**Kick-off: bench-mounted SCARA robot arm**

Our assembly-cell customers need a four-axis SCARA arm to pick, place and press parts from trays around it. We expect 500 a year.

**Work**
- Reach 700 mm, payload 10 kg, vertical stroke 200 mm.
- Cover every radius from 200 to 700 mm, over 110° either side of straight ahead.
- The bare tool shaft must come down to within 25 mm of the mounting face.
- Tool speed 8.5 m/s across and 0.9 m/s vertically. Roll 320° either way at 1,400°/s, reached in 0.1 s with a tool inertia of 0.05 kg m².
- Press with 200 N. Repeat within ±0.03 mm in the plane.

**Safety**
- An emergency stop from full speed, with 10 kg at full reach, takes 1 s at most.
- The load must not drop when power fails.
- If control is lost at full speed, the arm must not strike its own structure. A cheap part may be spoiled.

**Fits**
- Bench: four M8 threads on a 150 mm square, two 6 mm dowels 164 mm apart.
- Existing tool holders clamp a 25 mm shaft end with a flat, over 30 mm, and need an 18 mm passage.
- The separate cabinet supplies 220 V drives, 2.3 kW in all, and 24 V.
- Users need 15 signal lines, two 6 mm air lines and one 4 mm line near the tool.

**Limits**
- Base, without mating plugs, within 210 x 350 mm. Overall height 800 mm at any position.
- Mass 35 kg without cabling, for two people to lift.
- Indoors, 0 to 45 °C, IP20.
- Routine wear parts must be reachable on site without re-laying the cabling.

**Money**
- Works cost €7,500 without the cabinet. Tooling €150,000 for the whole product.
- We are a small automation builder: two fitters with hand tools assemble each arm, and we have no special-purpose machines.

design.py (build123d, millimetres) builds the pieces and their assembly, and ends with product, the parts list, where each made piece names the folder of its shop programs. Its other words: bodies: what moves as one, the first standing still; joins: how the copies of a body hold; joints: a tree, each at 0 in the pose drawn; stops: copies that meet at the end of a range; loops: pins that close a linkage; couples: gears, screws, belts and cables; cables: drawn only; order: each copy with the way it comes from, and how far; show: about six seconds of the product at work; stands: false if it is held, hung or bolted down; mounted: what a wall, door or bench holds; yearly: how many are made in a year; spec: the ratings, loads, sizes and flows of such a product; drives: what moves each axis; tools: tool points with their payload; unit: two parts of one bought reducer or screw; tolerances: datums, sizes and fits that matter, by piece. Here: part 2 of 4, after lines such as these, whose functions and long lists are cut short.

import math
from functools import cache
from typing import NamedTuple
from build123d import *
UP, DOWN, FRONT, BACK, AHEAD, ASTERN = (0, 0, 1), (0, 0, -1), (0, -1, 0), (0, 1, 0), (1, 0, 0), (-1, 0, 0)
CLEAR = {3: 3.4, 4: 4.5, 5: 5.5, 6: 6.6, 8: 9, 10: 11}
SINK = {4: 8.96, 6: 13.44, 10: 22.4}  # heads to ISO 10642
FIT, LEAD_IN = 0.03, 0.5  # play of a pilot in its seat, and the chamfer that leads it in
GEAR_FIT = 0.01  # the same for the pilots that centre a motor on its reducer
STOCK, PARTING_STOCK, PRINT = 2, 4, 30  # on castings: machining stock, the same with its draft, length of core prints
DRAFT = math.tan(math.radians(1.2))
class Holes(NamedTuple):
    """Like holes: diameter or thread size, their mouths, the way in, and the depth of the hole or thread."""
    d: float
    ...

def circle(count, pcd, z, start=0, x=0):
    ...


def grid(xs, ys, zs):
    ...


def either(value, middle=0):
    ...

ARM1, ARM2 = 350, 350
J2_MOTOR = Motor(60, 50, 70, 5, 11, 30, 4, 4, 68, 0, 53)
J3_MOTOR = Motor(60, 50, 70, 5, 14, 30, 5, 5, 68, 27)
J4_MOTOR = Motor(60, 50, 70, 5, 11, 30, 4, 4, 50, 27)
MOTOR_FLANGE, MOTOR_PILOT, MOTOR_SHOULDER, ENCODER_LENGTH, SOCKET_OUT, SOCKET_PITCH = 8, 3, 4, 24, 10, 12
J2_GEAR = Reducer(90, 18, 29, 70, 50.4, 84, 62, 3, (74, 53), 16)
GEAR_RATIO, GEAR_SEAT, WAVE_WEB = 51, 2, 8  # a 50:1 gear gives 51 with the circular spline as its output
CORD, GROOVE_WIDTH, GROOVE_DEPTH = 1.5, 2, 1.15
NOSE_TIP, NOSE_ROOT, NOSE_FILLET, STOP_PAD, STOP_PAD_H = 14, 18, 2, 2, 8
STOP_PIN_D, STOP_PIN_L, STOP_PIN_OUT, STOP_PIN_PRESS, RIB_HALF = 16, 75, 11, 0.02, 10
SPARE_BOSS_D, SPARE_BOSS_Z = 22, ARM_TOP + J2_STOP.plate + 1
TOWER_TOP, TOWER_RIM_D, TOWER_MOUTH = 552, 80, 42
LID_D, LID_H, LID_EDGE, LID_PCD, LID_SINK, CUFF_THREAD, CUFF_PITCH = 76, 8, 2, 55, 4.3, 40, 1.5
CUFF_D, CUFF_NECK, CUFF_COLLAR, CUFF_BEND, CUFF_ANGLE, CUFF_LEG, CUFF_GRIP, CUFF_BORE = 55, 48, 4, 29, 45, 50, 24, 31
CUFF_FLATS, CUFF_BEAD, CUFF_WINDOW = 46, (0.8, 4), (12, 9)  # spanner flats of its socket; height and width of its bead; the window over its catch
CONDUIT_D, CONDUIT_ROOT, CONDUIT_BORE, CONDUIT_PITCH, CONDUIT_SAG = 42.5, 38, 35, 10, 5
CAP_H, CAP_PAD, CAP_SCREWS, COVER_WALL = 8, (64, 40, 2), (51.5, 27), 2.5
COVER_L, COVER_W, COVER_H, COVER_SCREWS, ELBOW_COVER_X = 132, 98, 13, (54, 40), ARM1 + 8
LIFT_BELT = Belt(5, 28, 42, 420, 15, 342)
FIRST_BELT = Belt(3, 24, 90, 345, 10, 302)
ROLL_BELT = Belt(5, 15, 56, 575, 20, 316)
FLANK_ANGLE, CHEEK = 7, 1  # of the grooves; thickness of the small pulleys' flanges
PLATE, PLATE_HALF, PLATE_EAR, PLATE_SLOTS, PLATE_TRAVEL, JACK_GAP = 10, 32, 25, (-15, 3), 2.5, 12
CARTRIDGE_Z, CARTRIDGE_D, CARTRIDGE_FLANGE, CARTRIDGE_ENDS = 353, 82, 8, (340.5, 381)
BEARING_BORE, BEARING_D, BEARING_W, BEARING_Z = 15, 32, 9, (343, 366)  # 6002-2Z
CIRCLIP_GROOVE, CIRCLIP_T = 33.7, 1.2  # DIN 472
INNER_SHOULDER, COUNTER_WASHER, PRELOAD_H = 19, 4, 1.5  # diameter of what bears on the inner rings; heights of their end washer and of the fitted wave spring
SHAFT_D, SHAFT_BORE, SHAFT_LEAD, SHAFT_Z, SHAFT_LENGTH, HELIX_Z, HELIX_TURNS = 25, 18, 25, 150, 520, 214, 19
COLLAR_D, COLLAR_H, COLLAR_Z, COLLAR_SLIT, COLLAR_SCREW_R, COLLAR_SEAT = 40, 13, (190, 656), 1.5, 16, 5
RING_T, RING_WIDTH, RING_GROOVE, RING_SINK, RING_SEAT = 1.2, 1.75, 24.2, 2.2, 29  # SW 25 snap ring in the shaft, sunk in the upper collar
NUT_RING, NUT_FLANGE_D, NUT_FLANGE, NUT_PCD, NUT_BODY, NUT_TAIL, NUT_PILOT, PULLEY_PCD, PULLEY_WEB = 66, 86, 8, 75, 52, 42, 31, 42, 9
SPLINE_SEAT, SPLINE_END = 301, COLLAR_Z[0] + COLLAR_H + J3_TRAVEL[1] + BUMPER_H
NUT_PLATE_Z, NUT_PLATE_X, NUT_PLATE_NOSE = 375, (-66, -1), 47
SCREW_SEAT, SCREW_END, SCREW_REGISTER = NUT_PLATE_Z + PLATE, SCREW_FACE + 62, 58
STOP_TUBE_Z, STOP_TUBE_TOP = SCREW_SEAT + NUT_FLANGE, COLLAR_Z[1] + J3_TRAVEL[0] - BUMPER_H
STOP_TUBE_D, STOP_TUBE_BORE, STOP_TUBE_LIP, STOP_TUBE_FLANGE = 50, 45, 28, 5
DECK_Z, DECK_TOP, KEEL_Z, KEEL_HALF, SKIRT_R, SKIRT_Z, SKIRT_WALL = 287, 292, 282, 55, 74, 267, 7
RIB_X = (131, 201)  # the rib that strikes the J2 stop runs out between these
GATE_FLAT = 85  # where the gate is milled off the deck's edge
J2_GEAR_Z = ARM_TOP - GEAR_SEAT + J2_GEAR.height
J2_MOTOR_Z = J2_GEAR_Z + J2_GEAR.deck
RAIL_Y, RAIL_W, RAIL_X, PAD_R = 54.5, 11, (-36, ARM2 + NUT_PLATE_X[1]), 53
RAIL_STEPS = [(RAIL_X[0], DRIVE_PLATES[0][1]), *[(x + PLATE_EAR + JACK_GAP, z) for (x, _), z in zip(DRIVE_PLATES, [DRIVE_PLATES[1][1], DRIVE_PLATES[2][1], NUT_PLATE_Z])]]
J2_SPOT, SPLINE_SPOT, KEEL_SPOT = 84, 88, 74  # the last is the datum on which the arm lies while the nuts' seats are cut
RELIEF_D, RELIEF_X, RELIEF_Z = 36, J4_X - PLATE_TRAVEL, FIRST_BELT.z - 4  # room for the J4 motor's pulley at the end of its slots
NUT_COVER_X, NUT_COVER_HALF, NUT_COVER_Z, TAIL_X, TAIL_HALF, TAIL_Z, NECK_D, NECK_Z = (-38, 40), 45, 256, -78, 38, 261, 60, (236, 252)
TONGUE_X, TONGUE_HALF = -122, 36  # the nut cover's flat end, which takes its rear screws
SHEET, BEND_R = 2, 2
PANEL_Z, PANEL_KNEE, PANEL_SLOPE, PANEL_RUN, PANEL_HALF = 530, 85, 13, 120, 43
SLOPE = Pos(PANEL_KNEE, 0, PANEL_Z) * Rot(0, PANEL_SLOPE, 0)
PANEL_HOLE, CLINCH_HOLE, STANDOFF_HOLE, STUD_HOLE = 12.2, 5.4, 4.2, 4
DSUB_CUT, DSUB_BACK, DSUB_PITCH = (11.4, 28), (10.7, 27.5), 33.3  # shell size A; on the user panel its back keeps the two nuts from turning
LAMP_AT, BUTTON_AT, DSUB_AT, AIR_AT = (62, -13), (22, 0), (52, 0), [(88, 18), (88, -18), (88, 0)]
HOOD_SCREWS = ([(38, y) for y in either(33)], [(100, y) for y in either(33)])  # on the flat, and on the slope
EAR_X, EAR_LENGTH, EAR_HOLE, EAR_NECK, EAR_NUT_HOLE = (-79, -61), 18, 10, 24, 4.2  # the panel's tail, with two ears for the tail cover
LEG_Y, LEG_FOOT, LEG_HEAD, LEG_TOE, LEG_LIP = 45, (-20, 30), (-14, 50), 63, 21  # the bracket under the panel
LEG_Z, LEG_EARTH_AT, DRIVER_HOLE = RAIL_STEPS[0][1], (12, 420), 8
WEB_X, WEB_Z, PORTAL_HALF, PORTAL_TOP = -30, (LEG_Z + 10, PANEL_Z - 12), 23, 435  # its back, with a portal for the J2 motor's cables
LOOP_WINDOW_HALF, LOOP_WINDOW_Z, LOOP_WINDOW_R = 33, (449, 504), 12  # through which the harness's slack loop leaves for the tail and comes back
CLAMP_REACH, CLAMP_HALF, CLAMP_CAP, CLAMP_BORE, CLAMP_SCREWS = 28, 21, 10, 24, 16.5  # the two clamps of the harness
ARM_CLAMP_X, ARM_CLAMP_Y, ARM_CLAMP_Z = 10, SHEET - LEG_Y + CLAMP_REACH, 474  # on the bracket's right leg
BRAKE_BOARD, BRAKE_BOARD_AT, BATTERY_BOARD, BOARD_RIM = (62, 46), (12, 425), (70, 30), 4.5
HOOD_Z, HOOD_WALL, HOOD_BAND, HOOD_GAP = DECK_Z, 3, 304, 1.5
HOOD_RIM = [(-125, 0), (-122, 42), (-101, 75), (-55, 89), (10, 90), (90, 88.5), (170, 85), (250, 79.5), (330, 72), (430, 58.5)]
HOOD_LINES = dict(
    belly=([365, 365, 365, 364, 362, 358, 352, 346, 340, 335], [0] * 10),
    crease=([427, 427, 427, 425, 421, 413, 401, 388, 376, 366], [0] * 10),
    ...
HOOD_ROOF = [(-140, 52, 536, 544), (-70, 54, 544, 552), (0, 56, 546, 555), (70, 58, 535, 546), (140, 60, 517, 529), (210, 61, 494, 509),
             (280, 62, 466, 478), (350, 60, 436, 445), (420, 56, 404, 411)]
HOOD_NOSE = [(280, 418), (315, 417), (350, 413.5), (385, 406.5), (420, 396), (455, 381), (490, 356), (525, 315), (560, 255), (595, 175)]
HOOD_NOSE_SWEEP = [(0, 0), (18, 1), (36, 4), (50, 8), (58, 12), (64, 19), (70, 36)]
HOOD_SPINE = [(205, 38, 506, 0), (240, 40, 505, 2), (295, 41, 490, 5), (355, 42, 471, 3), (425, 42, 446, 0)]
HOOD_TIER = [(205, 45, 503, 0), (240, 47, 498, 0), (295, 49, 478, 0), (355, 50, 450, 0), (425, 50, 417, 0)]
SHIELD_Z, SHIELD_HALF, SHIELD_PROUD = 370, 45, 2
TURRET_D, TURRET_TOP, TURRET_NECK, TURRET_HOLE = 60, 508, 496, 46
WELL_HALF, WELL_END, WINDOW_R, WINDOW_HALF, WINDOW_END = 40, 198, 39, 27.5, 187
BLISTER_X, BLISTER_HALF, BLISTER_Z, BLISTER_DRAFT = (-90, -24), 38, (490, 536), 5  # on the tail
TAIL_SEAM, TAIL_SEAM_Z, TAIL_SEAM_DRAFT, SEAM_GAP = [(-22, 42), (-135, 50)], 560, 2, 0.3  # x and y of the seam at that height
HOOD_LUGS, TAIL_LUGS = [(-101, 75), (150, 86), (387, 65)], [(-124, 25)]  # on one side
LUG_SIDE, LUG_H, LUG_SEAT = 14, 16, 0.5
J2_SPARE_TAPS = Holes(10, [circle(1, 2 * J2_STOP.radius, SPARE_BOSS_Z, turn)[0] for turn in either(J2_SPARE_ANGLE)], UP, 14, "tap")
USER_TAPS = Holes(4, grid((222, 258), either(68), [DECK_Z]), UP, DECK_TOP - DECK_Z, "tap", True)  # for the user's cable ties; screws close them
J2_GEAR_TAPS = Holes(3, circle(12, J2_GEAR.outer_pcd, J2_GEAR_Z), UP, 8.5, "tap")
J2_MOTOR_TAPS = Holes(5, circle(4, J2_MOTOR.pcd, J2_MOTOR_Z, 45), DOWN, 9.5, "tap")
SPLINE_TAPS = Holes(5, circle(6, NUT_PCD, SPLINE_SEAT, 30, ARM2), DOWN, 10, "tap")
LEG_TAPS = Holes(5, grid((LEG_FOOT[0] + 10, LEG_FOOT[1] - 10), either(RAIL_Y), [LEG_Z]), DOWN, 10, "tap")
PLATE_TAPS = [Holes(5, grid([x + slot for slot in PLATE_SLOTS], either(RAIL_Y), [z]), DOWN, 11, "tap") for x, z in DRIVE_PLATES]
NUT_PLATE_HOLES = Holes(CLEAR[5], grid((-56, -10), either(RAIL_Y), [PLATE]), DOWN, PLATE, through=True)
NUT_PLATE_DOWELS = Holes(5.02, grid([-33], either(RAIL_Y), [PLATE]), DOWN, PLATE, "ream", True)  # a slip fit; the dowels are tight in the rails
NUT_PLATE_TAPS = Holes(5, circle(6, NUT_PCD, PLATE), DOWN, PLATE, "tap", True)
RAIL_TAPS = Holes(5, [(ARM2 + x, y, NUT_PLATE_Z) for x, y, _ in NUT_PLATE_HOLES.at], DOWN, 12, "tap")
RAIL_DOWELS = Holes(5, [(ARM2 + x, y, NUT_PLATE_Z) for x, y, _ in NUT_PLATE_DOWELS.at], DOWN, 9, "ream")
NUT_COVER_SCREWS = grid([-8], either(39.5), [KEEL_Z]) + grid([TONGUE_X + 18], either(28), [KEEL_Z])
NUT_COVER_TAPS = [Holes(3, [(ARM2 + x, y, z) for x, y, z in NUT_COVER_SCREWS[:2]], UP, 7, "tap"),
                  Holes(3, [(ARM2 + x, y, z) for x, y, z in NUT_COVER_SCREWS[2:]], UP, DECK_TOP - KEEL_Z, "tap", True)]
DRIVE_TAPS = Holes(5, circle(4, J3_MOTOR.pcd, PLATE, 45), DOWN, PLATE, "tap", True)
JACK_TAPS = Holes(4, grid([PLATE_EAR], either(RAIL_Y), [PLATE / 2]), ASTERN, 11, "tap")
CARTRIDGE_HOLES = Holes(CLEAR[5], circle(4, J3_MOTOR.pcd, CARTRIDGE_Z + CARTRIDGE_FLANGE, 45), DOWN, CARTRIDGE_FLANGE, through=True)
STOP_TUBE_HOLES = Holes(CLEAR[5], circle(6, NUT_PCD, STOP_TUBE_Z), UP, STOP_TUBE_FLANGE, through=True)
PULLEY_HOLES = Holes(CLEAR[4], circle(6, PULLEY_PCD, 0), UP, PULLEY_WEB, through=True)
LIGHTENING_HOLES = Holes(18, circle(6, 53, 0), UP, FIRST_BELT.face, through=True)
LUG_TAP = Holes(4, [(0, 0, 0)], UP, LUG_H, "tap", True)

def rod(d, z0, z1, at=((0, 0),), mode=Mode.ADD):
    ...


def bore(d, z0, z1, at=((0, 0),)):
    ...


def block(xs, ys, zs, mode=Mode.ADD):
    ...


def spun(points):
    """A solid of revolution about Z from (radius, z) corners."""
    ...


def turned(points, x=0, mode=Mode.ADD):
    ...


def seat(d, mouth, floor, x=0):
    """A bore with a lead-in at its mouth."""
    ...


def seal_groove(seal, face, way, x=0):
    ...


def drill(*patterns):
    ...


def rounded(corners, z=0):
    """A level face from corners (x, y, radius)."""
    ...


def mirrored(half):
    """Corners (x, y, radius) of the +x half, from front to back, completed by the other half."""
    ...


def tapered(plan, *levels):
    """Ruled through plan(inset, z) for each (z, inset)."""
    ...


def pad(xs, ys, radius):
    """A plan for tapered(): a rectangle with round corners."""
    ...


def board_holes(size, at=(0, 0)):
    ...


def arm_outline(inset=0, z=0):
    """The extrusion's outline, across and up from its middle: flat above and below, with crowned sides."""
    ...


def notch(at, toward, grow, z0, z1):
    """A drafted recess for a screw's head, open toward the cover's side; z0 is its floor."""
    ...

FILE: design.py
def end_cap_body(inset=0):
    length, width, proud = CAP_PAD
    screws = grid(either(CAP_SCREWS[0]), either(CAP_SCREWS[1]), [0])
    with BuildPart() as body:
        add(tapered(arm_outline, (-bool(inset), inset), (CAP_H - inset, inset + 0.15)))
        fillet(body.edges().group_by(Axis.Z)[-1], 3 - inset)
        add(tapered(pad(either(length / 2), either(width / 2), 6), (CAP_H - inset - 0.5, inset / 2 - 0.5), (CAP_H + proud - inset, inset / 2 + proud)))
        for x, y, _ in screws:
            if inset:
                add(notch((x, y), (x, 2 * y, 0), 2, -2, CAP_H), mode=Mode.SUBTRACT)
            else:
                turned_at = Pos(x, y, 0) * spun([(0, 0), (CLEAR[3] / 2, 0), (CLEAR[3] / 2, COVER_WALL), (3.3, COVER_WALL), (3.5, CAP_H + 1), (0, CAP_H + 1)])
                add(turned_at, mode=Mode.SUBTRACT)
    return body.part


def shell(body, wall):
    with BuildPart() as part:
        add(body())
        add(body(wall), mode=Mode.SUBTRACT)
    return part.part


def make_end_cap():
    return shell(end_cap_body, COVER_WALL)


def arm_cover_body(inset=0):
    plan = pad(either(COVER_L / 2), either(COVER_W / 2), 10)
    screws = grid(either(COVER_SCREWS[0]), either(COVER_SCREWS[1]), [0])
    with BuildPart() as body:
        add(tapered(plan, (-bool(inset), inset), (6 - inset * 0.3, inset + 0.12), (COVER_H - inset, inset * 0.7 + 4.5)))
        fillet(body.edges().group_by(Axis.Z)[-1], 4 - inset)
        for x, y, _ in screws:
            add(notch((x, y), (0, y, 0), inset * 0.8, -2 if inset else COVER_WALL, COVER_H + 1), mode=Mode.SUBTRACT)
        if not inset:
            bore(CLEAR[3], 0, COVER_WALL, screws)
    return body.part


def make_arm_cover():
    """Closes the openings over the shoulder and under the elbow."""
    return shell(arm_cover_body, COVER_WALL)


# ================================================================ outer arm
def rail(y, stock):
    """One of the two stepped walls on which the drive plates lie."""
    steps = [(x - stock * (k > 0), z + stock) for k, (x, z) in enumerate(RAIL_STEPS)]
    ends = [x for x, _ in steps[1:]] + [RAIL_X[1]]
    lean = [(z - DECK_TOP) * DRAFT for _, z in steps]
    with BuildPart() as wall:
        with BuildSketch(Plane.XZ.offset(-y)):
            outline = [p for k, ((x, z), end) in enumerate(zip(steps, ends)) for p in ((x + 0.5 * bool(stock and k), z), (end, z))]
            Polygon((RAIL_X[0] - lean[0], DECK_TOP - 1), (RAIL_X[1] + lean[-1], DECK_TOP - 1), *outline[::-1], align=None)
        extrude(amount=RAIL_W, both=True)
        with BuildSketch(Plane.YZ):
            top, root = RAIL_W / 2, RAIL_W / 2 + (NUT_PLATE_Z - DECK_TOP) * DRAFT
            Polygon((y - root, DECK_TOP - 1), (y + root, DECK_TOP - 1), (y + top - 0.2, NUT_PLATE_Z + 9), (y - top + 0.2, NUT_PLATE_Z + 9), align=None)
        extrude(amount=ARM2 + 20, both=True, mode=Mode.INTERSECT)
    return wall.part


def outer_arm_casting(stock=0):
    """The casting, parted under its deck. Only the elbow's skirt, the rib and the keel show."""
    gap = HOOD_WALL + HOOD_GAP

    def keel(inset, z):
        with BuildSketch(Plane.XY.offset(z)) as plan:
            with Locations((ARM2 / 2, 0)):
                SlotCenterToCenter(ARM2, 2 * (KEEL_HALF - inset))
        return plan.sketch.face()

    with BuildPart() as body:
        add(Solid.make_loft([hood_line([z] * 10, [0] * 10, gap + lean) for z, lean in ((DECK_Z, 0), (DECK_TOP, 0.1))]))
        add(hood_nose(gap + 0.5), mode=Mode.INTERSECT)
        add(tapered(keel, (KEEL_Z, 0.3), (DECK_Z, 0)))
        with BuildPart():
            add(tapered(pad((55, RIB_X[1] + 5), either(RIB_HALF), 2), (SKIRT_Z + 0.5, 0.4), (KEEL_Z + 1, 0)))
            with BuildSketch(Plane.XZ):
                Polygon((RIB_X[0], SKIRT_Z), (RIB_X[1] + 30, SKIRT_Z), (RIB_X[1] + 30, KEEL_Z + 2), (RIB_X[1], KEEL_Z + 2), align=None)
            extrude(amount=50, both=True, mode=Mode.SUBTRACT)
        turned([(0, SKIRT_Z), (SKIRT_R - 4, SKIRT_Z), (SKIRT_R - 0.4, SKIRT_Z + 4), (SKIRT_R, DECK_Z), (0, DECK_Z)])
        inside = SKIRT_R - SKIRT_WALL
        turned([(0, SKIRT_Z), (inside - 1, SKIRT_Z), (inside - 1.6, DECK_Z - 3), (inside - 4.6, DECK_Z), (0, DECK_Z)], mode=Mode.SUBTRACT)
        for x, top, span in ((0, J2_MOTOR_Z + STOCK, (RAIL_X[0] + 1, PAD_R + 4)), (ARM2, SPLINE_SEAT + STOCK, (ARM2 - PAD_R - 4, RAIL_X[1] - 1))):
            turned([(0, DECK_TOP), (PAD_R + 3, DECK_TOP), (PAD_R, DECK_TOP + 3), (PAD_R - 0.5, top), (0, top)], x)
            add(tapered(pad(span, either(RAIL_Y), 2), (DECK_TOP - 1, -1), (top, 0)))
        for y in either(RAIL_Y):
            add(rail(y, stock))
        r, rise = SPARE_BOSS_D / 2, DECK_Z - SPARE_BOSS_Z
        with Locations(*J2_SPARE_TAPS.at):
            add(spun([(0, -stock), (r - stock * DRAFT, -stock), (r + rise * DRAFT, rise), (0, rise)]))
    return body.part


def make_outer_arm():
    with BuildPart() as part:
        add(outer_arm_casting())
        block(either(ARM2), (GATE_FLAT, ARM2), (DECK_Z, DECK_TOP), Mode.SUBTRACT)
        seat(J2_GEAR.outer, DECK_Z, J2_GEAR_Z)
        seal_groove(J2_GEAR.seals[0], J2_GEAR_Z, 1)
        bore(J2_SPOT, J2_MOTOR_Z, J2_MOTOR_Z + STOCK)
        seat(J2_MOTOR.pilot, J2_MOTOR_Z, J2_GEAR_Z)  # through, so that the motor lifts out with its wave generator
        seal_groove(J2_MOTOR.seal, J2_MOTOR_Z, -1)
        bore(SPLINE_SPOT, SPLINE_SEAT, SPLINE_SEAT + STOCK, [(ARM2, 0)])
        seat(NUT_RING, SPLINE_SEAT, KEEL_Z, ARM2)
        bore(KEEL_SPOT, KEEL_Z, KEEL_Z + STOCK, [(ARM2, 0)])
        bore(RELIEF_D, RELIEF_Z, J2_MOTOR_Z + STOCK, [(RELIEF_X, 0)])
        drill(J2_GEAR_TAPS, J2_MOTOR_TAPS, SPLINE_TAPS, LEG_TAPS, *PLATE_TAPS, RAIL_TAPS, RAIL_DOWELS, *NUT_COVER_TAPS, LUG_HOLES, J2_SPARE_TAPS, USER_TAPS)
    return part.part


def drive_plate_outline():
    edge = RAIL_Y + RAIL_W / 2 + 1
    side = [(PLATE_HALF, -34, 3), (PLATE_EAR, -42, 3), (PLATE_EAR, -edge, 1.5)]
    half = [*side[::-1], *[(x, -y, r) for x, y, r in side]]
    with BuildSketch() as outline:
        add(rounded(mirrored(half)))
        with Locations(*grid(PLATE_SLOTS, either(RAIL_Y), [0])):
            SlotCenterToCenter(2 * PLATE_TRAVEL, CLEAR[5], mode=Mode.SUBTRACT)
    return outline.sketch


def make_drive_plate():
    """Carries a motor or the countershaft, and slides on the rails to tension the belt."""
    with BuildPart() as part:
        extrude(drive_plate_outline(), PLATE, dir=UP)
        seat(J3_MOTOR.pilot, PLATE, 0)
        drill(DRIVE_TAPS, JACK_TAPS)
    return part.part


def nut_plate_outline():
    edge = RAIL_Y + RAIL_W / 2
    back, front = NUT_PLATE_X
    return rounded([(back, -edge, 5), (front, -edge, 10), (NUT_PLATE_NOSE, -27, 40), (NUT_PLATE_NOSE, 27, 40), (front, edge, 10), (back, edge, 5)])


def make_nut_plate():
    """Bridges the rails and holds the ball screw nut in line with the spline nut."""
    with BuildPart() as part:
        extrude(nut_plate_outline(), PLATE, dir=UP)
        seat(NUT_RING, PLATE, 0)
        drill(NUT_PLATE_HOLES, NUT_PLATE_DOWELS, NUT_PLATE_TAPS)
    return part.part


def make_stop_tube():
    """Stands on the screw nut's flange and takes the upper collar at the end of the stroke."""
    r, inner, shoulder = STOP_TUBE_D / 2, STOP_TUBE_BORE / 2, STOP_TUBE_Z + STOP_TUBE_FLANGE
    with BuildPart() as part:
        turned([(inner, STOP_TUBE_Z), (NUT_FLANGE_D / 2, STOP_TUBE_Z), (NUT_FLANGE_D / 2, shoulder), (r + 2, shoulder), (r, shoulder + 2), (r, STOP_TUBE_TOP - 1),
                (r - 1, STOP_TUBE_TOP), (STOP_TUBE_LIP / 2, STOP_TUBE_TOP), (STOP_TUBE_LIP / 2, STOP_TUBE_TOP - STOP_TUBE_FLANGE), (inner, STOP_TUBE_TOP - STOP_TUBE_FLANGE)])
        seat(SCREW_REGISTER, STOP_TUBE_Z, STOP_TUBE_Z + 2)
        drill(STOP_TUBE_HOLES)
    return part.part


# ================================================================ pulleys and countershaft
def toothed(belt, teeth):
    """The section of an HTD pulley, with a tooth on +x: round grooves with straight flanks, and round corners on the teeth."""
    (depth, floor, corner), tip = belt.groove, belt.tip(teeth) / 2
    flank, across = (Vector(1, 0).rotate(Axis.Z, FLANK_ANGLE + turn) for turn in (0, 90))
    centre = Vector(tip - depth + floor, 0)
    beside = centre + across * (floor + corner)
    run = math.sqrt(beside.dot(flank) ** 2 + (tip - corner) ** 2 - beside.length ** 2) - beside.dot(flank)
    pivot = beside + flank * run  # the centre of a tooth's corner
    side = [centre + across * floor, pivot - across * corner, pivot + (pivot.normalized() - across).normalized() * corner, pivot.normalized() * tip]
    edges = []
    for k in range(teeth):
        at = lambda point, steps=0.5: point.rotate(Axis.Z, (k + steps) * 360 / teeth)
        left, right = [at(p) for p in side], [at(Vector(p.X, -p.Y)) for p in side]
        edges += [Edge.make_three_point_arc(*right[:0:-1]), Edge.make_line(right[1], right[0]), Edge.make_three_point_arc(right[0], at(Vector(tip - depth, 0)), left[0]),
                  Edge.make_line(left[0], left[1]), Edge.make_three_point_arc(*left[1:]),
                  Edge.make_three_point_arc(left[3], at(Vector(tip, 0), 1), at(Vector(side[3].X, -side[3].Y), 1.5))]
    return Face(Wire(edges))


def keyway_top(motor):
    """DIN 6885: from the axis to the bottom of the hub's keyway."""
    return motor.shaft / 2 + {4: 1.8, 5: 2.3}[motor.key]


def keyed_bore(motor, z0, z1):
    seat(motor.shaft, z1, z0)
    block((0, keyway_top(motor)), either(motor.key / 2), (z0, z1), Mode.SUBTRACT)


def make_counter_pulley():
    with BuildPart() as part:
        extrude(toothed(FIRST_BELT, FIRST_BELT.large), FIRST_BELT.face, dir=UP)
        keyed_bore(J4_MOTOR, 0, FIRST_BELT.face)
        drill(LIGHTENING_HOLES)
    return part.part


def pulley_pocket(belt):
    return round(belt.tip(belt.large)) - 14


def nut_pulley(belt):
    """A dished pulley; its web, at z = 0, is screwed to the face of a nut."""
    with BuildPart() as part:
        extrude(toothed(belt, belt.large), belt.face, dir=UP)
        bore(pulley_pocket(belt), PULLEY_WEB, belt.face)
        seat(NUT_PILOT, 0, PULLEY_WEB)
        drill(PULLEY_HOLES)
    return part.part


def make_screw_pulley():
    return nut_pulley(LIFT_BELT)


def make_spline_pulley():
    return nut_pulley(ROLL_BELT)


# Both ends of the countershaft stop 1 short, so that their screws clamp the pulleys below and the inner rings above.
COUNTER_ENDS, COUNTER_COLLAR = (FIRST_BELT.z + 1, BEARING_Z[1] + BEARING_W - 1), (ROLL_BELT.z + ROLL_BELT.face + 2, BEARING_Z[0])
COUNTER_KEY_Z, COUNTER_KEY_L, COUNTER_KEY_DEPTH = FIRST_BELT.z + 19, 32, 2.5
COUNTER_TAPS = [Holes(J4_MOTOR.end_screw, [(0, 0, COUNTER_ENDS[0])], UP, 10, "tap"), Holes(6, [(0, 0, COUNTER_ENDS[1])], DOWN, 13, "tap")]


def make_countershaft():
    """One key drives the counter pulley and the pinion; the journal is k5 for two 6002, which are pressed on against the collar."""
    (low, high), (under, over), stub, journal = COUNTER_ENDS, COUNTER_COLLAR, (J4_MOTOR.shaft - FIT / 2) / 2, BEARING_BORE / 2
    with BuildPart() as part:
        turned([(0, low), (stub - LEAD_IN, low), (stub, low + LEAD_IN), (stub, under), (INNER_SHOULDER / 2, under), (INNER_SHOULDER / 2, over), (journal, over),
                (journal, high - LEAD_IN), (journal - LEAD_IN, high), (0, high)])
        with BuildSketch(Plane.YZ.offset(J4_MOTOR.shaft / 2 - COUNTER_KEY_DEPTH)):
            with Locations((0, COUNTER_KEY_Z)):
                SlotOverall(COUNTER_KEY_L, J4_MOTOR.key, rotation=90)
        extrude(amount=5, mode=Mode.SUBTRACT)
        drill(*COUNTER_TAPS)
    return part.part


CARTRIDGE_NECK, CARTRIDGE_LIP, CIRCLIP_Z = 40, 28, BEARING_Z[1] + BEARING_W + PRELOAD_H
SPACER_BORE, SPACER_L = BEARING_BORE + 0.1, BEARING_Z[1] - BEARING_Z[0] - BEARING_W


def make_cartridge():
    """The outer rings slide in it; a wave spring under the circlip preloads them against its lip."""
    (low, high), pilot, top = CARTRIDGE_ENDS, (J3_MOTOR.pilot - FIT) / 2, CARTRIDGE_Z + CARTRIDGE_FLANGE
    with BuildPart() as part:
        turned([(CARTRIDGE_LIP / 2, low), (pilot - LEAD_IN, low), (pilot, low + LEAD_IN), (pilot, CARTRIDGE_Z), (CARTRIDGE_D / 2, CARTRIDGE_Z), (CARTRIDGE_D / 2, top),
                (CARTRIDGE_NECK / 2, top), (CARTRIDGE_NECK / 2, high), (CARTRIDGE_LIP / 2, high)])
        seat(BEARING_D, high, BEARING_Z[0])
        bore(CIRCLIP_GROOVE, CIRCLIP_Z, CIRCLIP_Z + CIRCLIP_T + 0.1)
        drill(CARTRIDGE_HOLES)
    return part.part


def make_bearing_spacer():
    """Stands between the inner rings."""
    with BuildPart() as part:
        rod(INNER_SHOULDER, 0, SPACER_L)
        seat(SPACER_BORE, SPACER_L, 0)
        seat(SPACER_BORE, 0, SPACER_L)
    return part.part


COLLAR_TAP = Holes(4, [(COLLAR_SCREW_R, COLLAR_SLIT / 2, COLLAR_H / 2)], BACK, 14, "tap", True)
COLLAR_HOLES = [Holes(CLEAR[4], [(COLLAR_SCREW_R, -COLLAR_D / 2, COLLAR_H / 2)], BACK, COLLAR_D / 2, through=True),
                Holes(7.5, [(COLLAR_SCREW_R, -COLLAR_D / 2, COLLAR_H / 2)], BACK, COLLAR_D / 2 - COLLAR_SEAT, "flat")]


def ring_seat():
    """(radius, z) of the recess in a collar's top, whose floor bears on the snap ring."""
    floor = COLLAR_H - RING_SINK
    return [(RING_SEAT / 2, COLLAR_H), (RING_SEAT / 2, floor), (SHAFT_D / 2, floor)]


def make_collar():
    """A slit stop collar, drawn shut on the shaft by one screw."""
    r, inner = COLLAR_D / 2, SHAFT_D / 2
    with BuildPart() as part:
        turned([(inner, LEAD_IN), (inner + LEAD_IN, 0), (r - LEAD_IN, 0), (r, LEAD_IN), (r, COLLAR_H - LEAD_IN), (r - LEAD_IN, COLLAR_H), *ring_seat()])
        block((0, r), either(COLLAR_SLIT / 2), (0, COLLAR_H), Mode.SUBTRACT)
        drill(COLLAR_TAP, *COLLAR_HOLES)
    return part.part


# ================================================================ user panel and its bracket
def panel_height(x):
    return PANEL_Z - max(x - PANEL_KNEE, 0) * math.tan(math.radians(PANEL_SLOPE))


def bent_strip(plane, corners, sides, width):
    """Sheet that follows corners in a plane, on its left; sides says where a corner turns toward the sheet (1) or away (-1)."""
    with BuildPart() as strip:
        with BuildSketch(plane):
            with BuildLine() as line:
                Polyline(*corners)
                for corner, side in zip(corners[1:], sides):
                    fillet(line.vertices().sort_by_distance((*corner, 0))[0], BEND_R + SHEET * (side > 0))
                offset(amount=SHEET, side=Side.LEFT)
            make_face()
        extrude(amount=width, both=True)
    return strip.part


PANEL_NUTS = [p[:2] for p in circle(2, LID_PCD, 0)]
PANEL_HOLES = [p[:2] for p in circle(2, LID_PCD, 0, 90)] + HOOD_SCREWS[0]


def panel_cutouts(sloped):
    with BuildSketch() as cuts:
        for d, places in ((PANEL_HOLE, [BUTTON_AT, *AIR_AT]), (CLINCH_HOLE, HOOD_SCREWS[1])) if sloped else (
                (CUFF_THREAD, [(0, 0)]), (PANEL_HOLE, [LAMP_AT]), (CLINCH_HOLE, PANEL_NUTS), (CLEAR[4], PANEL_HOLES)):
            with Locations(*places):
                Circle(d / 2)
        if sloped:
            with Locations(DSUB_AT):
                RectangleRounded(*DSUB_CUT, 2)
                SlotCenterToCenter(DSUB_PITCH, CLEAR[3], rotation=90)
    return cuts.sketch


# An ear lies against the inside of the blister; its x runs along the arm, and its z points out through the blister's side.
EAR_HALF = BLISTER_HALF - HOOD_WALL - (PANEL_Z - BLISTER_Z[0]) * math.tan(math.radians(BLISTER_DRAFT))
EARS = [Pos(sum(EAR_X) / 2, side * EAR_HALF, PANEL_Z) * Rot(side * (BLISTER_DRAFT - 90), 0, 0) * Pos(0, side * EAR_HOLE, 0) for side in (1, -1)]


def ear_holes(d, start, depth):
    return [Holes(d, [tuple((ear * Pos(0, 0, start)).position)], tuple(-Plane(ear).z_dir), depth, through=True) for ear in EARS]

def make_user_panel():
    end, tip = (SLOPE * Pos(PANEL_RUN, 0, 0)).position, (EARS[0] * Pos(0, EAR_LENGTH - EAR_HOLE, 0)).position
    with BuildPart() as part:
        add(bent_strip(Plane.XZ, [(end.X, end.Z), (PANEL_KNEE, PANEL_Z), (0, PANEL_Z)], [1], PANEL_HALF))
        with BuildSketch(Plane.XY.offset(PANEL_Z)):
            Circle(PANEL_HALF)
            Rectangle(-EAR_X[0], 2 * EAR_NECK, align=(Align.MAX, Align.CENTER))
        extrude(amount=-SHEET)
        add(bent_strip(Plane.YZ.offset(sum(EAR_X) / 2), [(tip.Y, tip.Z), (EAR_HALF, PANEL_Z), (-EAR_HALF, PANEL_Z), (-tip.Y, tip.Z)], [1, 1], (EAR_X[1] - EAR_X[0]) / 2))
        extrude(Pos(0, 0, PANEL_Z) * panel_cutouts(False), SHEET, dir=DOWN, mode=Mode.SUBTRACT)
        extrude(SLOPE * panel_cutouts(True), SHEET, dir=-Plane(SLOPE).z_dir, mode=Mode.SUBTRACT)
        drill(*ear_holes(EAR_NUT_HOLE, 0, SHEET))
    return part.part


LEG_NUTS = [p for p in PANEL_HOLES if p[1] > 0]
LEG_EDGE = [(LEG_FOOT[0], LEG_Z), (LEG_FOOT[1], LEG_Z), (LEG_FOOT[1], LEG_Z + 25), (LEG_HEAD[1], LEG_Z + 65), (LEG_HEAD[1], PANEL_Z), (LEG_HEAD[0], PANEL_Z),
            (LEG_HEAD[0], WEB_Z[1]), (LEG_FOOT[0], WEB_Z[1])]
# Diameter and (x, z) of the holes in the left leg and in the right one, through which a driver reaches the brake board's screws.
LEG_HOLES = {1: [(STANDOFF_HOLE, board_holes(BRAKE_BOARD, BRAKE_BOARD_AT))],
             -1: [(DRIVER_HOLE, board_holes(BRAKE_BOARD, BRAKE_BOARD_AT)), (STUD_HOLE, [LEG_EARTH_AT]), (CLEAR[4], [(ARM_CLAMP_X, z) for z in either(CLAMP_SCREWS, ARM_CLAMP_Z)])]}


def loop_window(grow=0):
    """Across the arm and up."""
    return pad(either(LOOP_WINDOW_HALF), LOOP_WINDOW_Z, LOOP_WINDOW_R)(-grow, 0)


def web_cutouts():
    """Across the arm and up: the portal, and the window for the harness."""
    with BuildSketch() as cuts:
        with Locations((0, PORTAL_TOP)):
            RectangleRounded(2 * PORTAL_HALF, PORTAL_TOP - LEG_Z, 8, align=(Align.CENTER, Align.MAX))
        add(loop_window())
    return cuts.sketch


def make_bracket():
    """A channel that stands on the rails round the J2 motor, and carries the user panel, the harness clamp and the brake board."""
    top = PANEL_Z - SHEET
    with BuildPart() as part:
        add(bent_strip(Plane.YZ, [(LEG_TOE, LEG_Z + SHEET), (LEG_Y, LEG_Z + SHEET), (LEG_Y, top), (LEG_LIP, top)], [-1, 1], 80))
        with BuildSketch(Plane.XZ):
            Polygon(*LEG_EDGE, align=None)
        extrude(amount=80, both=True, mode=Mode.INTERSECT)
        bore(CLINCH_HOLE, top - SHEET, top, LEG_NUTS)
        mirror(about=Plane.XZ)
        add(bent_strip(Plane.XY.offset(sum(WEB_Z) / 2), [(LEG_FOOT[0], LEG_Y), (WEB_X, LEG_Y), (WEB_X, -LEG_Y), (LEG_FOOT[0], -LEG_Y)], [1, 1], (WEB_Z[1] - WEB_Z[0]) / 2))
        extrude(Plane.YZ.offset(WEB_X) * web_cutouts(), SHEET, dir=AHEAD, mode=Mode.SUBTRACT)
        bore(CLEAR[5], LEG_Z, LEG_Z + SHEET, LEG_TAPS.at)
        drill(*[Holes(d, [(p[0], side * LEG_Y, p[1]) for p in places], (0, -side, 0), SHEET, through=True) for side, holes in LEG_HOLES.items() for d, places in holes])
    return part.part


# ================================================================ nut cover and hood
def nut_cover_body(inset=0):
    """Hangs under the keel; z = 0 is its rim, and it is drawn upside down."""
    deep, tail = KEEL_Z - NUT_COVER_Z, KEEL_Z - TAIL_Z
    r, rim = NECK_D / 2 - inset, -bool(inset)
    with BuildPart() as body:
        add(tapered(pad(NUT_COVER_X, either(NUT_COVER_HALF), 20), (rim, inset), (2, inset + 0.04), (deep - inset, inset + 6)))
        fillet(body.edges().group_by(Axis.Z)[-1], 3 - inset)
        add(tapered(pad((TAIL_X, -10), either(TAIL_HALF), 12), (rim, inset), (tail - inset, inset + 5)))
        turned([(0, deep - inset - 1), (r + 1.6, deep - inset - 1), (r + 0.3, KEEL_Z - NECK_Z[1]), (r, KEEL_Z - NECK_Z[0] - inset), (0, KEEL_Z - NECK_Z[0] - inset)])
        for x, y, _ in NUT_COVER_SCREWS[:2]:
            add(notch((x, y), (0, y, 0), inset * 0.7, -2 if inset else COVER_WALL, deep + 0.5), mode=Mode.SUBTRACT)
        if inset:
            rod(TURRET_HOLE, deep, KEEL_Z - NECK_Z[0] + 1)
        else:
            add(tapered(pad((TONGUE_X, TAIL_X + 20), either(TONGUE_HALF), 12), (0, 0), (COVER_WALL, 0.3)))
            bore(CLEAR[3], 0, COVER_WALL, NUT_COVER_SCREWS)
    return body.part


def make_nut_cover():
    return shell(nut_cover_body, COVER_WALL)


def curve(points, spacing=None):
    """A spline through points; curves with the same spacing loft into each other without twist."""
    spacing = spacing or points
    run = [0.0]
    for a, b in zip(spacing, spacing[1:]):
        run.append(run[-1] + math.dist(a, b))
    return Edge.make_spline([Vector(*p) for p in points], parameters=run)


def both_sides(half):
    """Points (x, y, ...) that start on the middle plane, completed by their mirror image."""
    return [(p[0], -p[1], *p[2:]) for p in half[:0:-1]] + list(half)


def closed(edge, *corners):
    stops = [edge @ 1, *map(Vector, corners), edge @ 0]
    return Wire([edge, *(Edge.make_line(a, b) for a, b in zip(stops, stops[1:]))])


def hood_line(heights, steps, inset, tilted=False):
    """One line round the hood. The flank leans in by 1 degree, and more and more above the band."""
    points = []
    for (x, y), z, step in zip(HOOD_RIM, heights, steps):
        back = 0.0175 * (z - HOOD_Z) + 5.4 * (max(z - HOOD_BAND, 0) / 120) ** 2 + step + inset
        keep = 1 - back / math.hypot(x, y)
        x, y = (x * keep, y * keep) if x < 0 else (x, y - back)
        points.append((x, y, 570 - x / 5 if tilted else z))
    return closed(curve(both_sides(points), both_sides(HOOD_RIM)))


def lug_places(stations):
    """On the deck, left and right for each station: x points at the rim, and the lug's face lies in its seat."""
    rim, places = hood_line([DECK_TOP] * 10, [0] * 10, 0).edges().sort_by(SortBy.LENGTH)[-1], []
    for x, y in [(x, side * y) for x, y in stations for side in (1, -1)]:
        point = rim.distance_to_with_closest_points((x, y, DECK_TOP))[1]
        out = rim.tangent_at(point).rotate(Axis.Z, 90)
        middle = point - out * (HOOD_WALL - LUG_SEAT + LUG_SIDE / 2)
        places.append(Location((round(middle.X, 1), round(middle.Y, 1), DECK_TOP), round(math.degrees(math.atan2(out.Y, out.X)))))
    return places


LUGS_AT = lug_places(HOOD_LUGS + TAIL_LUGS)
LUG_HOLES = Holes(CLEAR[4], [(at.position.X, at.position.Y, DECK_Z) for at in LUGS_AT], UP, DECK_TOP - DECK_Z, through=True, sink=SINK[4])


def make_hood_lug():
    with BuildPart() as part:
        block(either(LUG_SIDE / 2), either(LUG_SIDE / 2), (0, LUG_H))
        drill(LUG_TAP)
    return part.part


def hood_flanks(inset):
    rim, band = (hood_line([z] * 10, [0] * 10, inset) for z in (HOOD_Z - bool(inset), HOOD_BAND))
    line = {name: hood_line([z - inset * (0.7 if step > 15 or name == "cheek" and x < 0 else 0) for z, step, (x, _) in zip(heights, steps, HOOD_RIM)],
                            steps, inset, name == "crown") for name, (heights, steps) in HOOD_LINES.items()}
    strakes = [[rim, band], [band, line["belly"], line["crease"]], [line["crease"], line["cheek"]], [line["cheek"], line["brow"]],
               [line["brow"], line["temple"], line["crown"]]]
    faces = [face for lines in strakes for face in Shell.make_loft(lines).faces()]
    return Solid(Shell([Face(rim), *faces, Face(line["crown"])])).fix()


def hood_roof(inset):
    sections = []
    for x, half, shoulder, ridge in HOOD_ROOF:
        drop = inset * (1 + max(x, 0) / 4000)
        points = [(0, ridge + 2), (20, ridge + 1.6), (half - 20, ridge + 0.8), (half - 12, ridge - 0.4), (half - 6, (ridge + shoulder) / 2 + 1), (half, shoulder), (half + 9, shoulder - 11)]
        top = curve(both_sides([(x, y - inset * 0.5 * (y > half - 15), z - drop) for y, z in points]), both_sides([(0, y) for y in (0, 20, 38, 46, 53, 61, 75)]))
        sections.append(closed(top, (x, 120, shoulder - 12 - drop), (x, 120, 250), (x, -120, 250), (x, -120, shoulder - 12 - drop)))
    return Solid.make_loft(sections)


def hood_nose(inset, ease=0):
    sections = []
    for z, x in HOOD_NOSE:
        back = inset * (1 + (max(z - 350, 0) / 280) ** 2) - ease * (z > SHIELD_Z)
        front = curve(both_sides([(x - fall - back, y - inset * y / 90, z) for y, fall in HOOD_NOSE_SWEEP]), both_sides([(fall, y) for y, fall in HOOD_NOSE_SWEEP]))
        sections.append(closed(front, (x - 60, 120, z), (-200, 120, z), (-200, -120, z), (x - 60, -120, z)))
    return Solid.make_loft(sections)


def hood_rib(rows, foot_half, foot_z, inset):
    """The spine, or the tier beside it: upright sides, rounded edges and a scooped top."""
    sections = []
    for x, half, top, scoop in rows:
        half, top, foot = half - inset, top - inset * 1.05, foot_half - inset
        crest = [(0, top - scoop), (half - 24, top - scoop * 0.75), (half - 12, top - scoop * 0.15), (half - 5, top), (half - 1.5, top - 1.8), (half, top - 6)]
        edge = curve(both_sides([(x, y, z) for y, z in crest]), both_sides([(0, y) for y in (0, 17, 29, 36, 40, 44.5)]))
        sides = [[Edge.make_line((x, s * half, top - 6), (x, s * foot, foot_z + 8)),
                  Edge.make_three_point_arc((x, s * foot, foot_z + 8), (x, s * (foot - 2.4), foot_z + 2.3), (x, s * (foot - 8), foot_z))] for s in (1, -1)]
        sections.append(Wire([edge, *sides[0], Edge.make_line((x, foot - 8, foot_z), (x, 8 - foot, foot_z)), *sides[1][::-1]]))
    return Solid.make_loft(sections)


def hood_well(grow):
    """The well in the roof in which the user panel lies."""
    with BuildPart() as well:
        with BuildSketch(Plane.XY.offset(495)) as plan:
            Circle(WELL_HALF - 1 + grow)
            Rectangle(WELL_END + grow, 2 * (WELL_HALF - 1 + grow), align=(Align.MIN, Align.CENTER))
            fillet(plan.vertices().group_by(Axis.X)[-1], 8 + grow)
        extrude(amount=75, taper=-3)
        with BuildSketch(Plane.XZ):
            lift = lambda x: 0 if grow else HOOD_WALL / math.cos(math.radians(PANEL_SLOPE * (x > 0)))
            knee = PANEL_KNEE + (0 if grow else HOOD_WALL * math.tan(math.radians(PANEL_SLOPE / 2)))
            Polygon((-60, PANEL_Z + lift(-60)), (knee, PANEL_Z + lift(-60)), (220, panel_height(220) + lift(220)), (220, 580), (-60, 580), align=None)
        extrude(amount=60, both=True, mode=Mode.INTERSECT)
    return well.part


@cache
def hood_body(inset=0):
    """The hood's skin as a solid, or with inset the room under it, which rises through the openings."""
    spine = hood_rib(HOOD_SPINE, SHIELD_HALF, SHIELD_Z, inset)
    with BuildPart() as body:
        add(hood_roof(inset))
        add(hood_rib(HOOD_TIER, 52, 380, inset))
        if inset:
            add(spine)
        add(hood_flanks(inset), mode=Mode.INTERSECT)
        add(hood_nose(inset, 0.8 * bool(inset)), mode=Mode.INTERSECT)
        if not inset:
            add(spine & hood_nose(-SHIELD_PROUD))
        r = TURRET_D / 2 - inset
        turned([(0, 428), (r + 11, 428), (r + 0.2, TURRET_NECK), (r, TURRET_TOP - inset - 0.8), (r - 0.8, TURRET_TOP - inset), (0, TURRET_TOP - inset)], ARM2)
        foot, top = BLISTER_Z[0], BLISTER_Z[1] - inset
        add(tapered(pad(BLISTER_X, either(BLISTER_HALF), 9), (foot, inset), (top, inset + (top - foot) * math.tan(math.radians(BLISTER_DRAFT)))))
        add(hood_well(inset), mode=Mode.SUBTRACT)
        if inset:
            rod(TURRET_HOLE, TURRET_NECK, TURRET_TOP + 1, [(ARM2, 0)])
            lug_seat = tapered(pad(either(LUG_SIDE / 2), either(LUG_SIDE / 2 + 0.7), 0.5), (HOOD_Z - DECK_TOP - 1, -0.22), (LUG_H, 0))
            add([at * lug_seat for at in LUGS_AT])
            with BuildPart():
                with BuildSketch(Plane.XY.offset(490)):
                    Circle(WINDOW_R)
                    with Locations((WINDOW_END / 2, 0)):
                        RectangleRounded(WINDOW_END, 2 * WINDOW_HALF, 6)
                    with Locations(*HOOD_SCREWS[0], *[((SLOPE * Pos(x, y, HOOD_WALL / 2)).position.X, y) for x, y in HOOD_SCREWS[1]]):
                        Circle(2.5)
                extrude(amount=50)
                add(hood_well(0).moved(Pos(0, 0, 0.5)), mode=Mode.SUBTRACT)
    return body.part


def tail_room(grow=0):
    """What belongs to the tail cover; with grow, the opening for it in the hood."""
    def plan(inset, z):
        (front, near), (back, far) = TAIL_SEAM
        return rounded([(x, side * (y - inset), 0) for x, y, side in ((front - inset, near, 1), (back, far, 1), (back, far, -1), (front - inset, near, -1))], z)

    low = HOOD_Z - 1
    return tapered(plan, (low, -grow - (TAIL_SEAM_Z - low) * math.tan(math.radians(TAIL_SEAM_DRAFT))), (TAIL_SEAM_Z, -grow))


def make_hood():
    with BuildPart() as part:
        add(shell(hood_body, HOOD_WALL))
        add(tail_room(SEAM_GAP), mode=Mode.SUBTRACT)
    return part.part


TAIL_WALL = HOOD_WALL * math.cos(math.radians(BLISTER_DRAFT))
TAIL_HOLES = ear_holes(CLEAR[3], TAIL_WALL, HOOD_WALL)


def make_tail_cover():
    with BuildPart() as part:
        add(shell(hood_body, HOOD_WALL))
        add(tail_room(), mode=Mode.INTERSECT)
        drill(*TAIL_HOLES)
    return part.part


# ================================================================ bought units
KEY_LENGTH, KEY_DEPTH = {4: 10, 5: 14}, {4: 2.5, 5: 3}  # DIN 6885
UNION_OUT, UNION_IN, LAMP_IN, BUTTON_IN, DSUB_IN, FITTING_THREAD, PLUG_HEIGHT, SCREWLOCK_STUD = 13, 14, 20, 18, 10, 12, 9, 6
CELL_D, CELL_L, HOLDER_BASE, HOLDER_L = 14.5, 50, 4, 57


def hexagon(flats, z0, z1, mode=Mode.ADD):
    with BuildSketch(Plane.XY.offset(z0)) as plan:
        RegularPolygon(flats / 2, 6, major_radius=False)
    extrude(plan.sketch, z1 - z0, dir=UP, mode=mode)


def motor_case(motor, z0, z1):
    """A length of a servo motor's case, fluted at the corners for its screws."""
    with BuildSketch(Plane.XY.offset(z0)) as plan:
        Rectangle(motor.side, motor.side)
        inner = motor.pcd / 2 * math.sqrt(0.5) - motor.screw - 0.5
        with GridLocations(2 * inner + 30, 2 * inner + 30, 2, 2):
            RectangleRounded(30, 30, motor.screw, mode=Mode.SUBTRACT)
    extrude(plan.sketch, z1 - z0, dir=UP)


def socket_place(motor, lead):
    """The middle of the socket for power, brake or encoder, on the motor's +x side."""
    y, z = dict(power=(SOCKET_PITCH, -motor.stator + 11), brake=(0, -motor.stator - motor.brake / 2), encoder=(-SOCKET_PITCH, -motor.stator - motor.brake - ENCODER_LENGTH / 2))[lead]
    return motor.side / 2 + SOCKET_OUT / 2, y, z


def motor_socket(motor, lead):
    x, y, z = socket_place(motor, lead)
    block((x - SOCKET_OUT / 2 - 3, x + SOCKET_OUT / 2), either(5.5, y), either(8, z))


def rotor_drum(motor):
    return round(0.57 * motor.side), -motor.stator + 10, -16


def stator(motor):
    d, back, front = rotor_drum(motor)
    with BuildPart() as part:
        block(either(motor.side / 2), either(motor.side / 2), (-MOTOR_FLANGE, 0))
        rod(motor.pcd + 12, -MOTOR_FLANGE, 0, mode=Mode.INTERSECT)
        motor_case(motor, -motor.stator, -MOTOR_FLANGE)
        rod(motor.pilot - (GEAR_FIT if motor.seal else FIT), 0, MOTOR_PILOT)
        motor_socket(motor, "power")
        bore(d + 1, back - 0.5, front + 0.5)
        bore(motor.shaft + 3.05, -motor.stator, MOTOR_PILOT)
        bore(CLEAR[motor.screw], -MOTOR_FLANGE, 0, circle(4, motor.pcd, 0, 45))
    return part.part


def motor_brake(motor):
    with BuildPart() as part:
        motor_case(motor, -motor.stator - motor.brake, -motor.stator)
        motor_socket(motor, "brake")
        bore(motor.shaft + 3.5, -motor.stator - motor.brake, -motor.stator)
    return part.part


def encoder(motor):
    face = -motor.stator - motor.brake
    with BuildPart() as part:
        motor_case(motor, face - ENCODER_LENGTH, face)
        chamfer(part.edges().group_by(Axis.Z)[0], 2)
        motor_socket(motor, "encoder")
        bore(motor.shaft + 3.5, face - 14, face)
    return part.part


def shaft_end_tap(motor):
    return Holes(motor.end_screw, [(0, 0, motor.reach)], DOWN, 13, "tap")


def key_place(motor):
    return Pos(motor.shaft / 2 - KEY_DEPTH[motor.key], 0, motor.reach - 0.5 - KEY_LENGTH[motor.key] / 2)


@cache
def parallel_key(width, length=0):
    with BuildPart() as part:
        with BuildSketch(Plane.YZ):
            SlotOverall(length or KEY_LENGTH[width], width, rotation=90)
        extrude(amount=width)
    return part.part


def rotor(motor):
    d, back, front = rotor_drum(motor)
    with BuildPart() as part:
        rod(motor.shaft - FIT / 2, 0, motor.reach)
        rod(motor.shaft + 3, -motor.stator - motor.brake - 12, MOTOR_SHOULDER)
        rod(d, back, front)
        add(key_place(motor) * parallel_key(motor.key), mode=Mode.SUBTRACT)
        drill(shaft_end_tap(motor))
    return part.part


def flexspline(gear):
    r, rim = gear.cup / 2, gear.seals[0] / 2 - 1.5
    with BuildPart() as part:
        turned([(rim, 0), ((gear.outer - GEAR_FIT) / 2, 0), ((gear.outer - GEAR_FIT) / 2, 3), (r, 3), (r, gear.height - 1), (r - 0.6, gear.height - 1), (r - 0.6, 2.2), (rim, 2.2)])
        bore(CLEAR[gear.screw], 0, 3, circle(12, gear.outer_pcd, 0))
    return part.part


def roller_race(gear, play):
    r, middle = gear.spline / 2 + 1.5 + play, (gear.ring + 4) / 2
    return [(r, middle - 3), (r + 3, middle), (r, middle + 3)]


def roller_ring(gear):
    r, outer = gear.spline / 2 + 1.53, gear.outer / 2 - FIT / 2
    with BuildPart() as part:
        turned([(r, 3), *roller_race(gear, 0.03), (r, gear.ring), (outer, gear.ring), (outer, 3)])
        bore(CLEAR[gear.screw], 3, gear.ring, circle(12, gear.outer_pcd, 0))
    return part.part


def output_taps(gear):
    return Holes(gear.screw, circle(16, gear.inner_pcd, gear.height), DOWN, 10, "tap")


def circular_spline(gear):
    r, pilot, cup = gear.spline / 2 + 1.5, (gear.spline - FIT) / 2, gear.cup / 2
    with BuildPart() as part:
        turned([(cup + 1.5, 4), (r, 4), *roller_race(gear, 0), (r, gear.ring + 1), (pilot, gear.ring + 1), (pilot, gear.height), (cup + 0.03, gear.height),
                (cup + 0.03, gear.height - 12), (cup + 1.5, gear.height - 12)])
        drill(output_taps(gear))
    return part.part


def wave_web(gear, motor):
    return motor.reach - gear.deck + WAVE_WEB


def wave_generator(gear, motor):
    end, hub, cam = motor.reach - gear.deck, motor.shaft / 2 + 6, gear.cup / 2 - 0.63
    with BuildPart() as part:
        turned([(0, end - 22), (hub, end - 22), (hub, gear.height - 13), (cam, gear.height - 13), (cam, gear.height - 2), (11, gear.height - 2), (11, end + WAVE_WEB), (0, end + WAVE_WEB)])
        keyed_bore(motor, end, end - 22)
        bore(CLEAR[motor.end_screw], end, end + WAVE_WEB)
    return part.part


@cache
def o_ring(seal):
    with BuildPart() as part:
        Torus((seal + CORD) / 2, CORD / 2)
    return part.part


@cache
def ring(outer, inner, height):
    with BuildPart() as part:
        rod(outer, 0, height)
        bore(inner, 0, height)
    return part.part


def stop_pin():
    r = STOP_PIN_D / 2
    with BuildPart() as part:
        turned([(0, 0), (r - 0.8, 0), (r, 0.8), (r, STOP_PIN_L - 2), (r - 0.5, STOP_PIN_L), (0, STOP_PIN_L)])
        bore(6.8, 0, 18)  # for the puller
    return part.part


@cache
def stop_pad():
    with BuildPart() as part:
        block(either(NOSE_TIP / 2), (0, STOP_PAD), (-STOP_PAD_H, 0))
    return part.part


def flanged_pulley(belt, motor, cheek, hub, ends):
    """A belt's small pulley, with its teeth from z = 0 up and its hub between ends."""
    with BuildPart() as part:
        extrude(toothed(belt, belt.small), belt.face, dir=UP)
        rod(cheek, -CHEEK, 0)
        rod(cheek, belt.face, belt.face + CHEEK)
        rod(hub, *ends)
        keyed_bore(motor, *ends)
    return part.part


def toothed_belt(belt):
    def loop(grow):
        a, b = belt.tip(belt.small) / 2 + grow, belt.tip(belt.large) / 2 + grow
        lean = (b - a) / belt.centres
        (xa, ya), (xb, yb) = [(x - r * lean, r * math.sqrt(1 - lean ** 2)) for x, r in ((0, a), (belt.centres, b))]
        return Wire([Edge.make_three_point_arc((xa, ya), (-a, 0), (xa, -ya)), Edge.make_line((xa, -ya), (xb, -yb)),
                     Edge.make_three_point_arc((xb, -yb), (belt.centres + b, 0), (xb, yb)), Edge.make_line((xb, yb), (xa, ya))])

    with BuildPart() as part:
        extrude(Face(loop({3: 1.3, 5: 2.2}[belt.pitch]), [loop(0.02)]), belt.width, dir=UP)
    return part.part


RING_Z = COLLAR_Z[1] + COLLAR_H - RING_SINK


def snap_ring():
    with BuildPart() as part:
        add(ring(RING_GROOVE + 2 * RING_WIDTH, RING_GROOVE, RING_T))
        block((0, SHAFT_D), either(1.5), (0, RING_T), Mode.SUBTRACT)
    return part.part


def spline_shaft():
    """The screw nut stays on it; its spline grooves run out at the lower end, which enters the spline nut."""
    r, start = SHAFT_D / 2, HELIX_Z - SHAFT_Z
    turn = Solid.sweep(Face(Wire.make_circle(1.6, Plane((r + 0.6, 0, 0), z_dir=BACK))), Edge.make_helix(SHAFT_LEAD, SHAFT_LEAD, r + 0.6), is_frenet=True)
    with BuildPart() as part:
        turned([(SHAFT_BORE / 2, 0), (r - LEAD_IN, 0), (r, LEAD_IN), (r, SHAFT_LENGTH - LEAD_IN), (r - LEAD_IN, SHAFT_LENGTH), (SHAFT_BORE / 2, SHAFT_LENGTH)])
        for k in range(HELIX_TURNS):
            add(Pos(0, 0, start + k * SHAFT_LEAD) * Rot(0, 0, 180) * turn, mode=Mode.SUBTRACT)
        bore(3, 0, SHAFT_LENGTH, circle(2, SHAFT_D + 1.6, 0, 60))  # spline grooves
        with Locations((0, 0, RING_Z - SHAFT_Z)):
            add(ring(SHAFT_D + 1, RING_GROOVE, RING_T + 0.1), mode=Mode.SUBTRACT)
        block((-r, 1 - r), either(r), (0, 30), Mode.SUBTRACT)  # flat for the tool's clamp
    return part.part


def nut_face_taps(z, way):
    return Holes(4, circle(6, PULLEY_PCD, z), way, 9, "tap")


def rotary_nut(face, end, way, race):
    """A ball nut that turns in a bearing of its own: way leads from the pulley's face along the nut."""
    bore_r, pilot, body, tail = SHAFT_D / 2 + FIT, (NUT_PILOT - FIT) / 2, NUT_BODY / 2, NUT_TAIL / 2
    with BuildPart() as part:
        turned([(bore_r, face - way * 3), (pilot, face - way * 3), (pilot, face), (body, face), (body, race - way * 3), (body + 3, race), (body, race + way * 3),
                (body, race + way * 12), (tail, race + way * 12), (tail, end), (bore_r, end)])
        drill(nut_face_taps(face, (0, 0, way)))
    return part.part


SPLINE_RACE, SCREW_RACE = SPLINE_SEAT - 5, SCREW_SEAT - 5


def nut_ring(seat_z, race, low, register=0):
    r, pilot, top = NUT_BODY / 2 + FIT, (NUT_RING - FIT) / 2, seat_z + NUT_FLANGE
    with BuildPart() as part:
        turned([(r, low), (pilot, low), (pilot, seat_z), (NUT_FLANGE_D / 2, seat_z), (NUT_FLANGE_D / 2, top),
                *([(register / 2, top), (register / 2, top + 1.5), (r, top + 1.5)] if register else [(r, top)]), (r, race + 3), (r + 3, race), (r, race - 3)])
        bore(CLEAR[5], seat_z, top, circle(6, NUT_PCD, 0, 0 if register else 30))
    return part.part


@cache
def bearing_ring(outer):
    """A ring of a 6002."""
    r, track, back = (10.15, 2.05, BEARING_D / 2) if outer else (10.1, 2, BEARING_BORE / 2)
    low, high = either(track, BEARING_W / 2)
    with BuildPart() as part:
        turned([(back, 0), (r, 0), (r, low), (r + 0.25, low), (r + 0.25, high), (r, high), (r, BEARING_W), (back, BEARING_W)])
    return part.part


def circlip():
    with BuildPart() as part:
        add(ring(CIRCLIP_GROOVE - 0.1, CARTRIDGE_LIP, CIRCLIP_T))
        block((0, 20), either(3), (0, CIRCLIP_T), Mode.SUBTRACT)
    return part.part


def heading(angle):
    """Along the conduit and across it, where it has turned by angle from upright toward the elbow."""
    s, c = math.sin(math.radians(angle)), math.cos(math.radians(angle))
    return Vector(s, 0, c), Vector(c, 0, -s)


CUFF_KNEE = Vector(CUFF_BEND, 0, CUFF_COLLAR) - heading(CUFF_ANGLE)[1] * CUFF_BEND
CUFF_MOUTH = CUFF_KNEE + heading(CUFF_ANGLE)[0] * CUFF_LEG
TOWER_CUFF, HOOD_CUFF = Pos(0, 0, TOWER_TOP + LID_H), Pos(ARM1, 0, PANEL_Z + LID_H) * Rot(0, 0, 180)
MOUTHS = [(cuff * Pos(CUFF_MOUTH)).position for cuff in (TOWER_CUFF, HOOD_CUFF)]
ARCH_R = ((MOUTHS[1].X - MOUTHS[0].X) / math.cos(math.radians(CUFF_ANGLE)) + (MOUTHS[1].Z - MOUTHS[0].Z) / (1 - math.sin(math.radians(CUFF_ANGLE)))) / 2
CROWN = MOUTHS[0] + heading(CUFF_ANGLE)[1] * ARCH_R + Vector(UP) * (ARCH_R - CONDUIT_SAG)


@cache
def cuff_socket():
    r, inner, rim = CUFF_THREAD / 2, CUFF_BORE / 2 + 1.5, CUFF_FLATS / 2 + 2.5
    with BuildPart() as part:
        turned([(inner + 0.7, 0.5 - LID_H), (r, 0.5 - LID_H), (r, 0), (rim, 0), (rim, CUFF_COLLAR - 0.1), (inner, CUFF_COLLAR - 0.1), (inner, -4), (inner + 0.7, -4)])
        hexagon(CUFF_FLATS, -LID_H, CUFF_COLLAR, Mode.INTERSECT)
    return part.part


@cache
def cuff():
    r, neck, inner, stub, grip = CUFF_D / 2, CUFF_NECK / 2, CUFF_BORE / 2, CUFF_BORE / 2 + 1.4, CONDUIT_D / 2 + 0.15
    with BuildPart() as part:
        turned([(inner, -7), (stub, -7), (stub + 0.6, -4.1), (stub, -4.1), (stub, CUFF_COLLAR), (inner, CUFF_COLLAR)])
        with BuildSketch(Plane.XY.offset(CUFF_COLLAR)) as section:
            Circle(neck)
            Circle(inner, mode=Mode.SUBTRACT)
        revolve(section.sketch, Axis((CUFF_BEND, 0, CUFF_COLLAR), BACK), CUFF_ANGLE)
        floor = CUFF_LEG - CUFF_GRIP
        barb, (proud, wide) = floor + CONDUIT_PITCH, CUFF_BEAD
        with Locations(Plane(CUFF_KNEE, x_dir=heading(CUFF_ANGLE)[1], z_dir=heading(CUFF_ANGLE)[0])):
            add(spun([(inner, 0), (neck, 0), (neck + 1, 8), (r - 1.2, 10), (r - 1, floor - wide - 1), (r + proud, floor - wide), (r + proud, floor), (r, floor + 0.5),
                      (r, CUFF_LEG - 1.5), (r - 1.5, CUFF_LEG), (grip, CUFF_LEG), (grip, barb + 0.9), (grip - 0.75, barb - 0.6), (grip, barb - 0.6), (grip, floor), (inner, floor)]))
            block((-r - 1, 3 - r), either(CUFF_WINDOW[0] / 2), (floor + 2, floor + 2 + CUFF_WINDOW[1]), Mode.SUBTRACT)
    return part.part


def conduit():
    (start, _), (end, _) = heading(CUFF_ANGLE), heading(180 - CUFF_ANGLE)
    path = Wire([Edge.make_line(MOUTHS[0] - start * CUFF_GRIP, MOUTHS[0]), Edge.make_spline([MOUTHS[0], CROWN, MOUTHS[1]], [start, end]),
                 Edge.make_line(MOUTHS[1], MOUTHS[1] + end * CUFF_GRIP)])
    count, r, root = round(path.length / CONDUIT_PITCH), CONDUIT_D / 2, CONDUIT_ROOT / 2
    rib = spun([(root - 0.5, -4.1), (r - 0.9, -3.6), (r, -2.4), (r, 2.4), (r - 0.9, 3.6), (root - 0.5, 4.1)])
    with BuildPart() as part:
        with BuildSketch(Plane(path @ 0, z_dir=start)) as section:
            Circle(root)
            Circle(CONDUIT_BORE / 2, mode=Mode.SUBTRACT)
        sweep(section.sketch, path)
        with Locations(*[Plane(path @ ((k + 0.5) / count), x_dir=BACK, z_dir=path % ((k + 0.5) / count)) for k in range(count)]):
            add(rib)
    return part.part


@cache
def air_union(tube):
    with BuildPart() as part:
        rod(FITTING_THREAD, -UNION_IN, 0)
        hexagon(14, 0, 7)
        turned([(0, 7), (6, 7), (6, 10), (4.5, 10), (4.5, 11.5), (5.8, 11.5), (5.8, UNION_OUT), (0, UNION_OUT)])
        bore(tube, -UNION_IN, UNION_OUT)
    return part.part


def lamp():
    with BuildPart() as part:
        rod(FITTING_THREAD, -LAMP_IN, 0)
        rod(23, 0, 32)
        fillet(part.edges().group_by(Axis.Z)[-1], 10.5)
        turned([(0, 0), (13.5, 0), (13.5, 20), (12.5, 21), (0, 21)])  # bezel
    return part.part
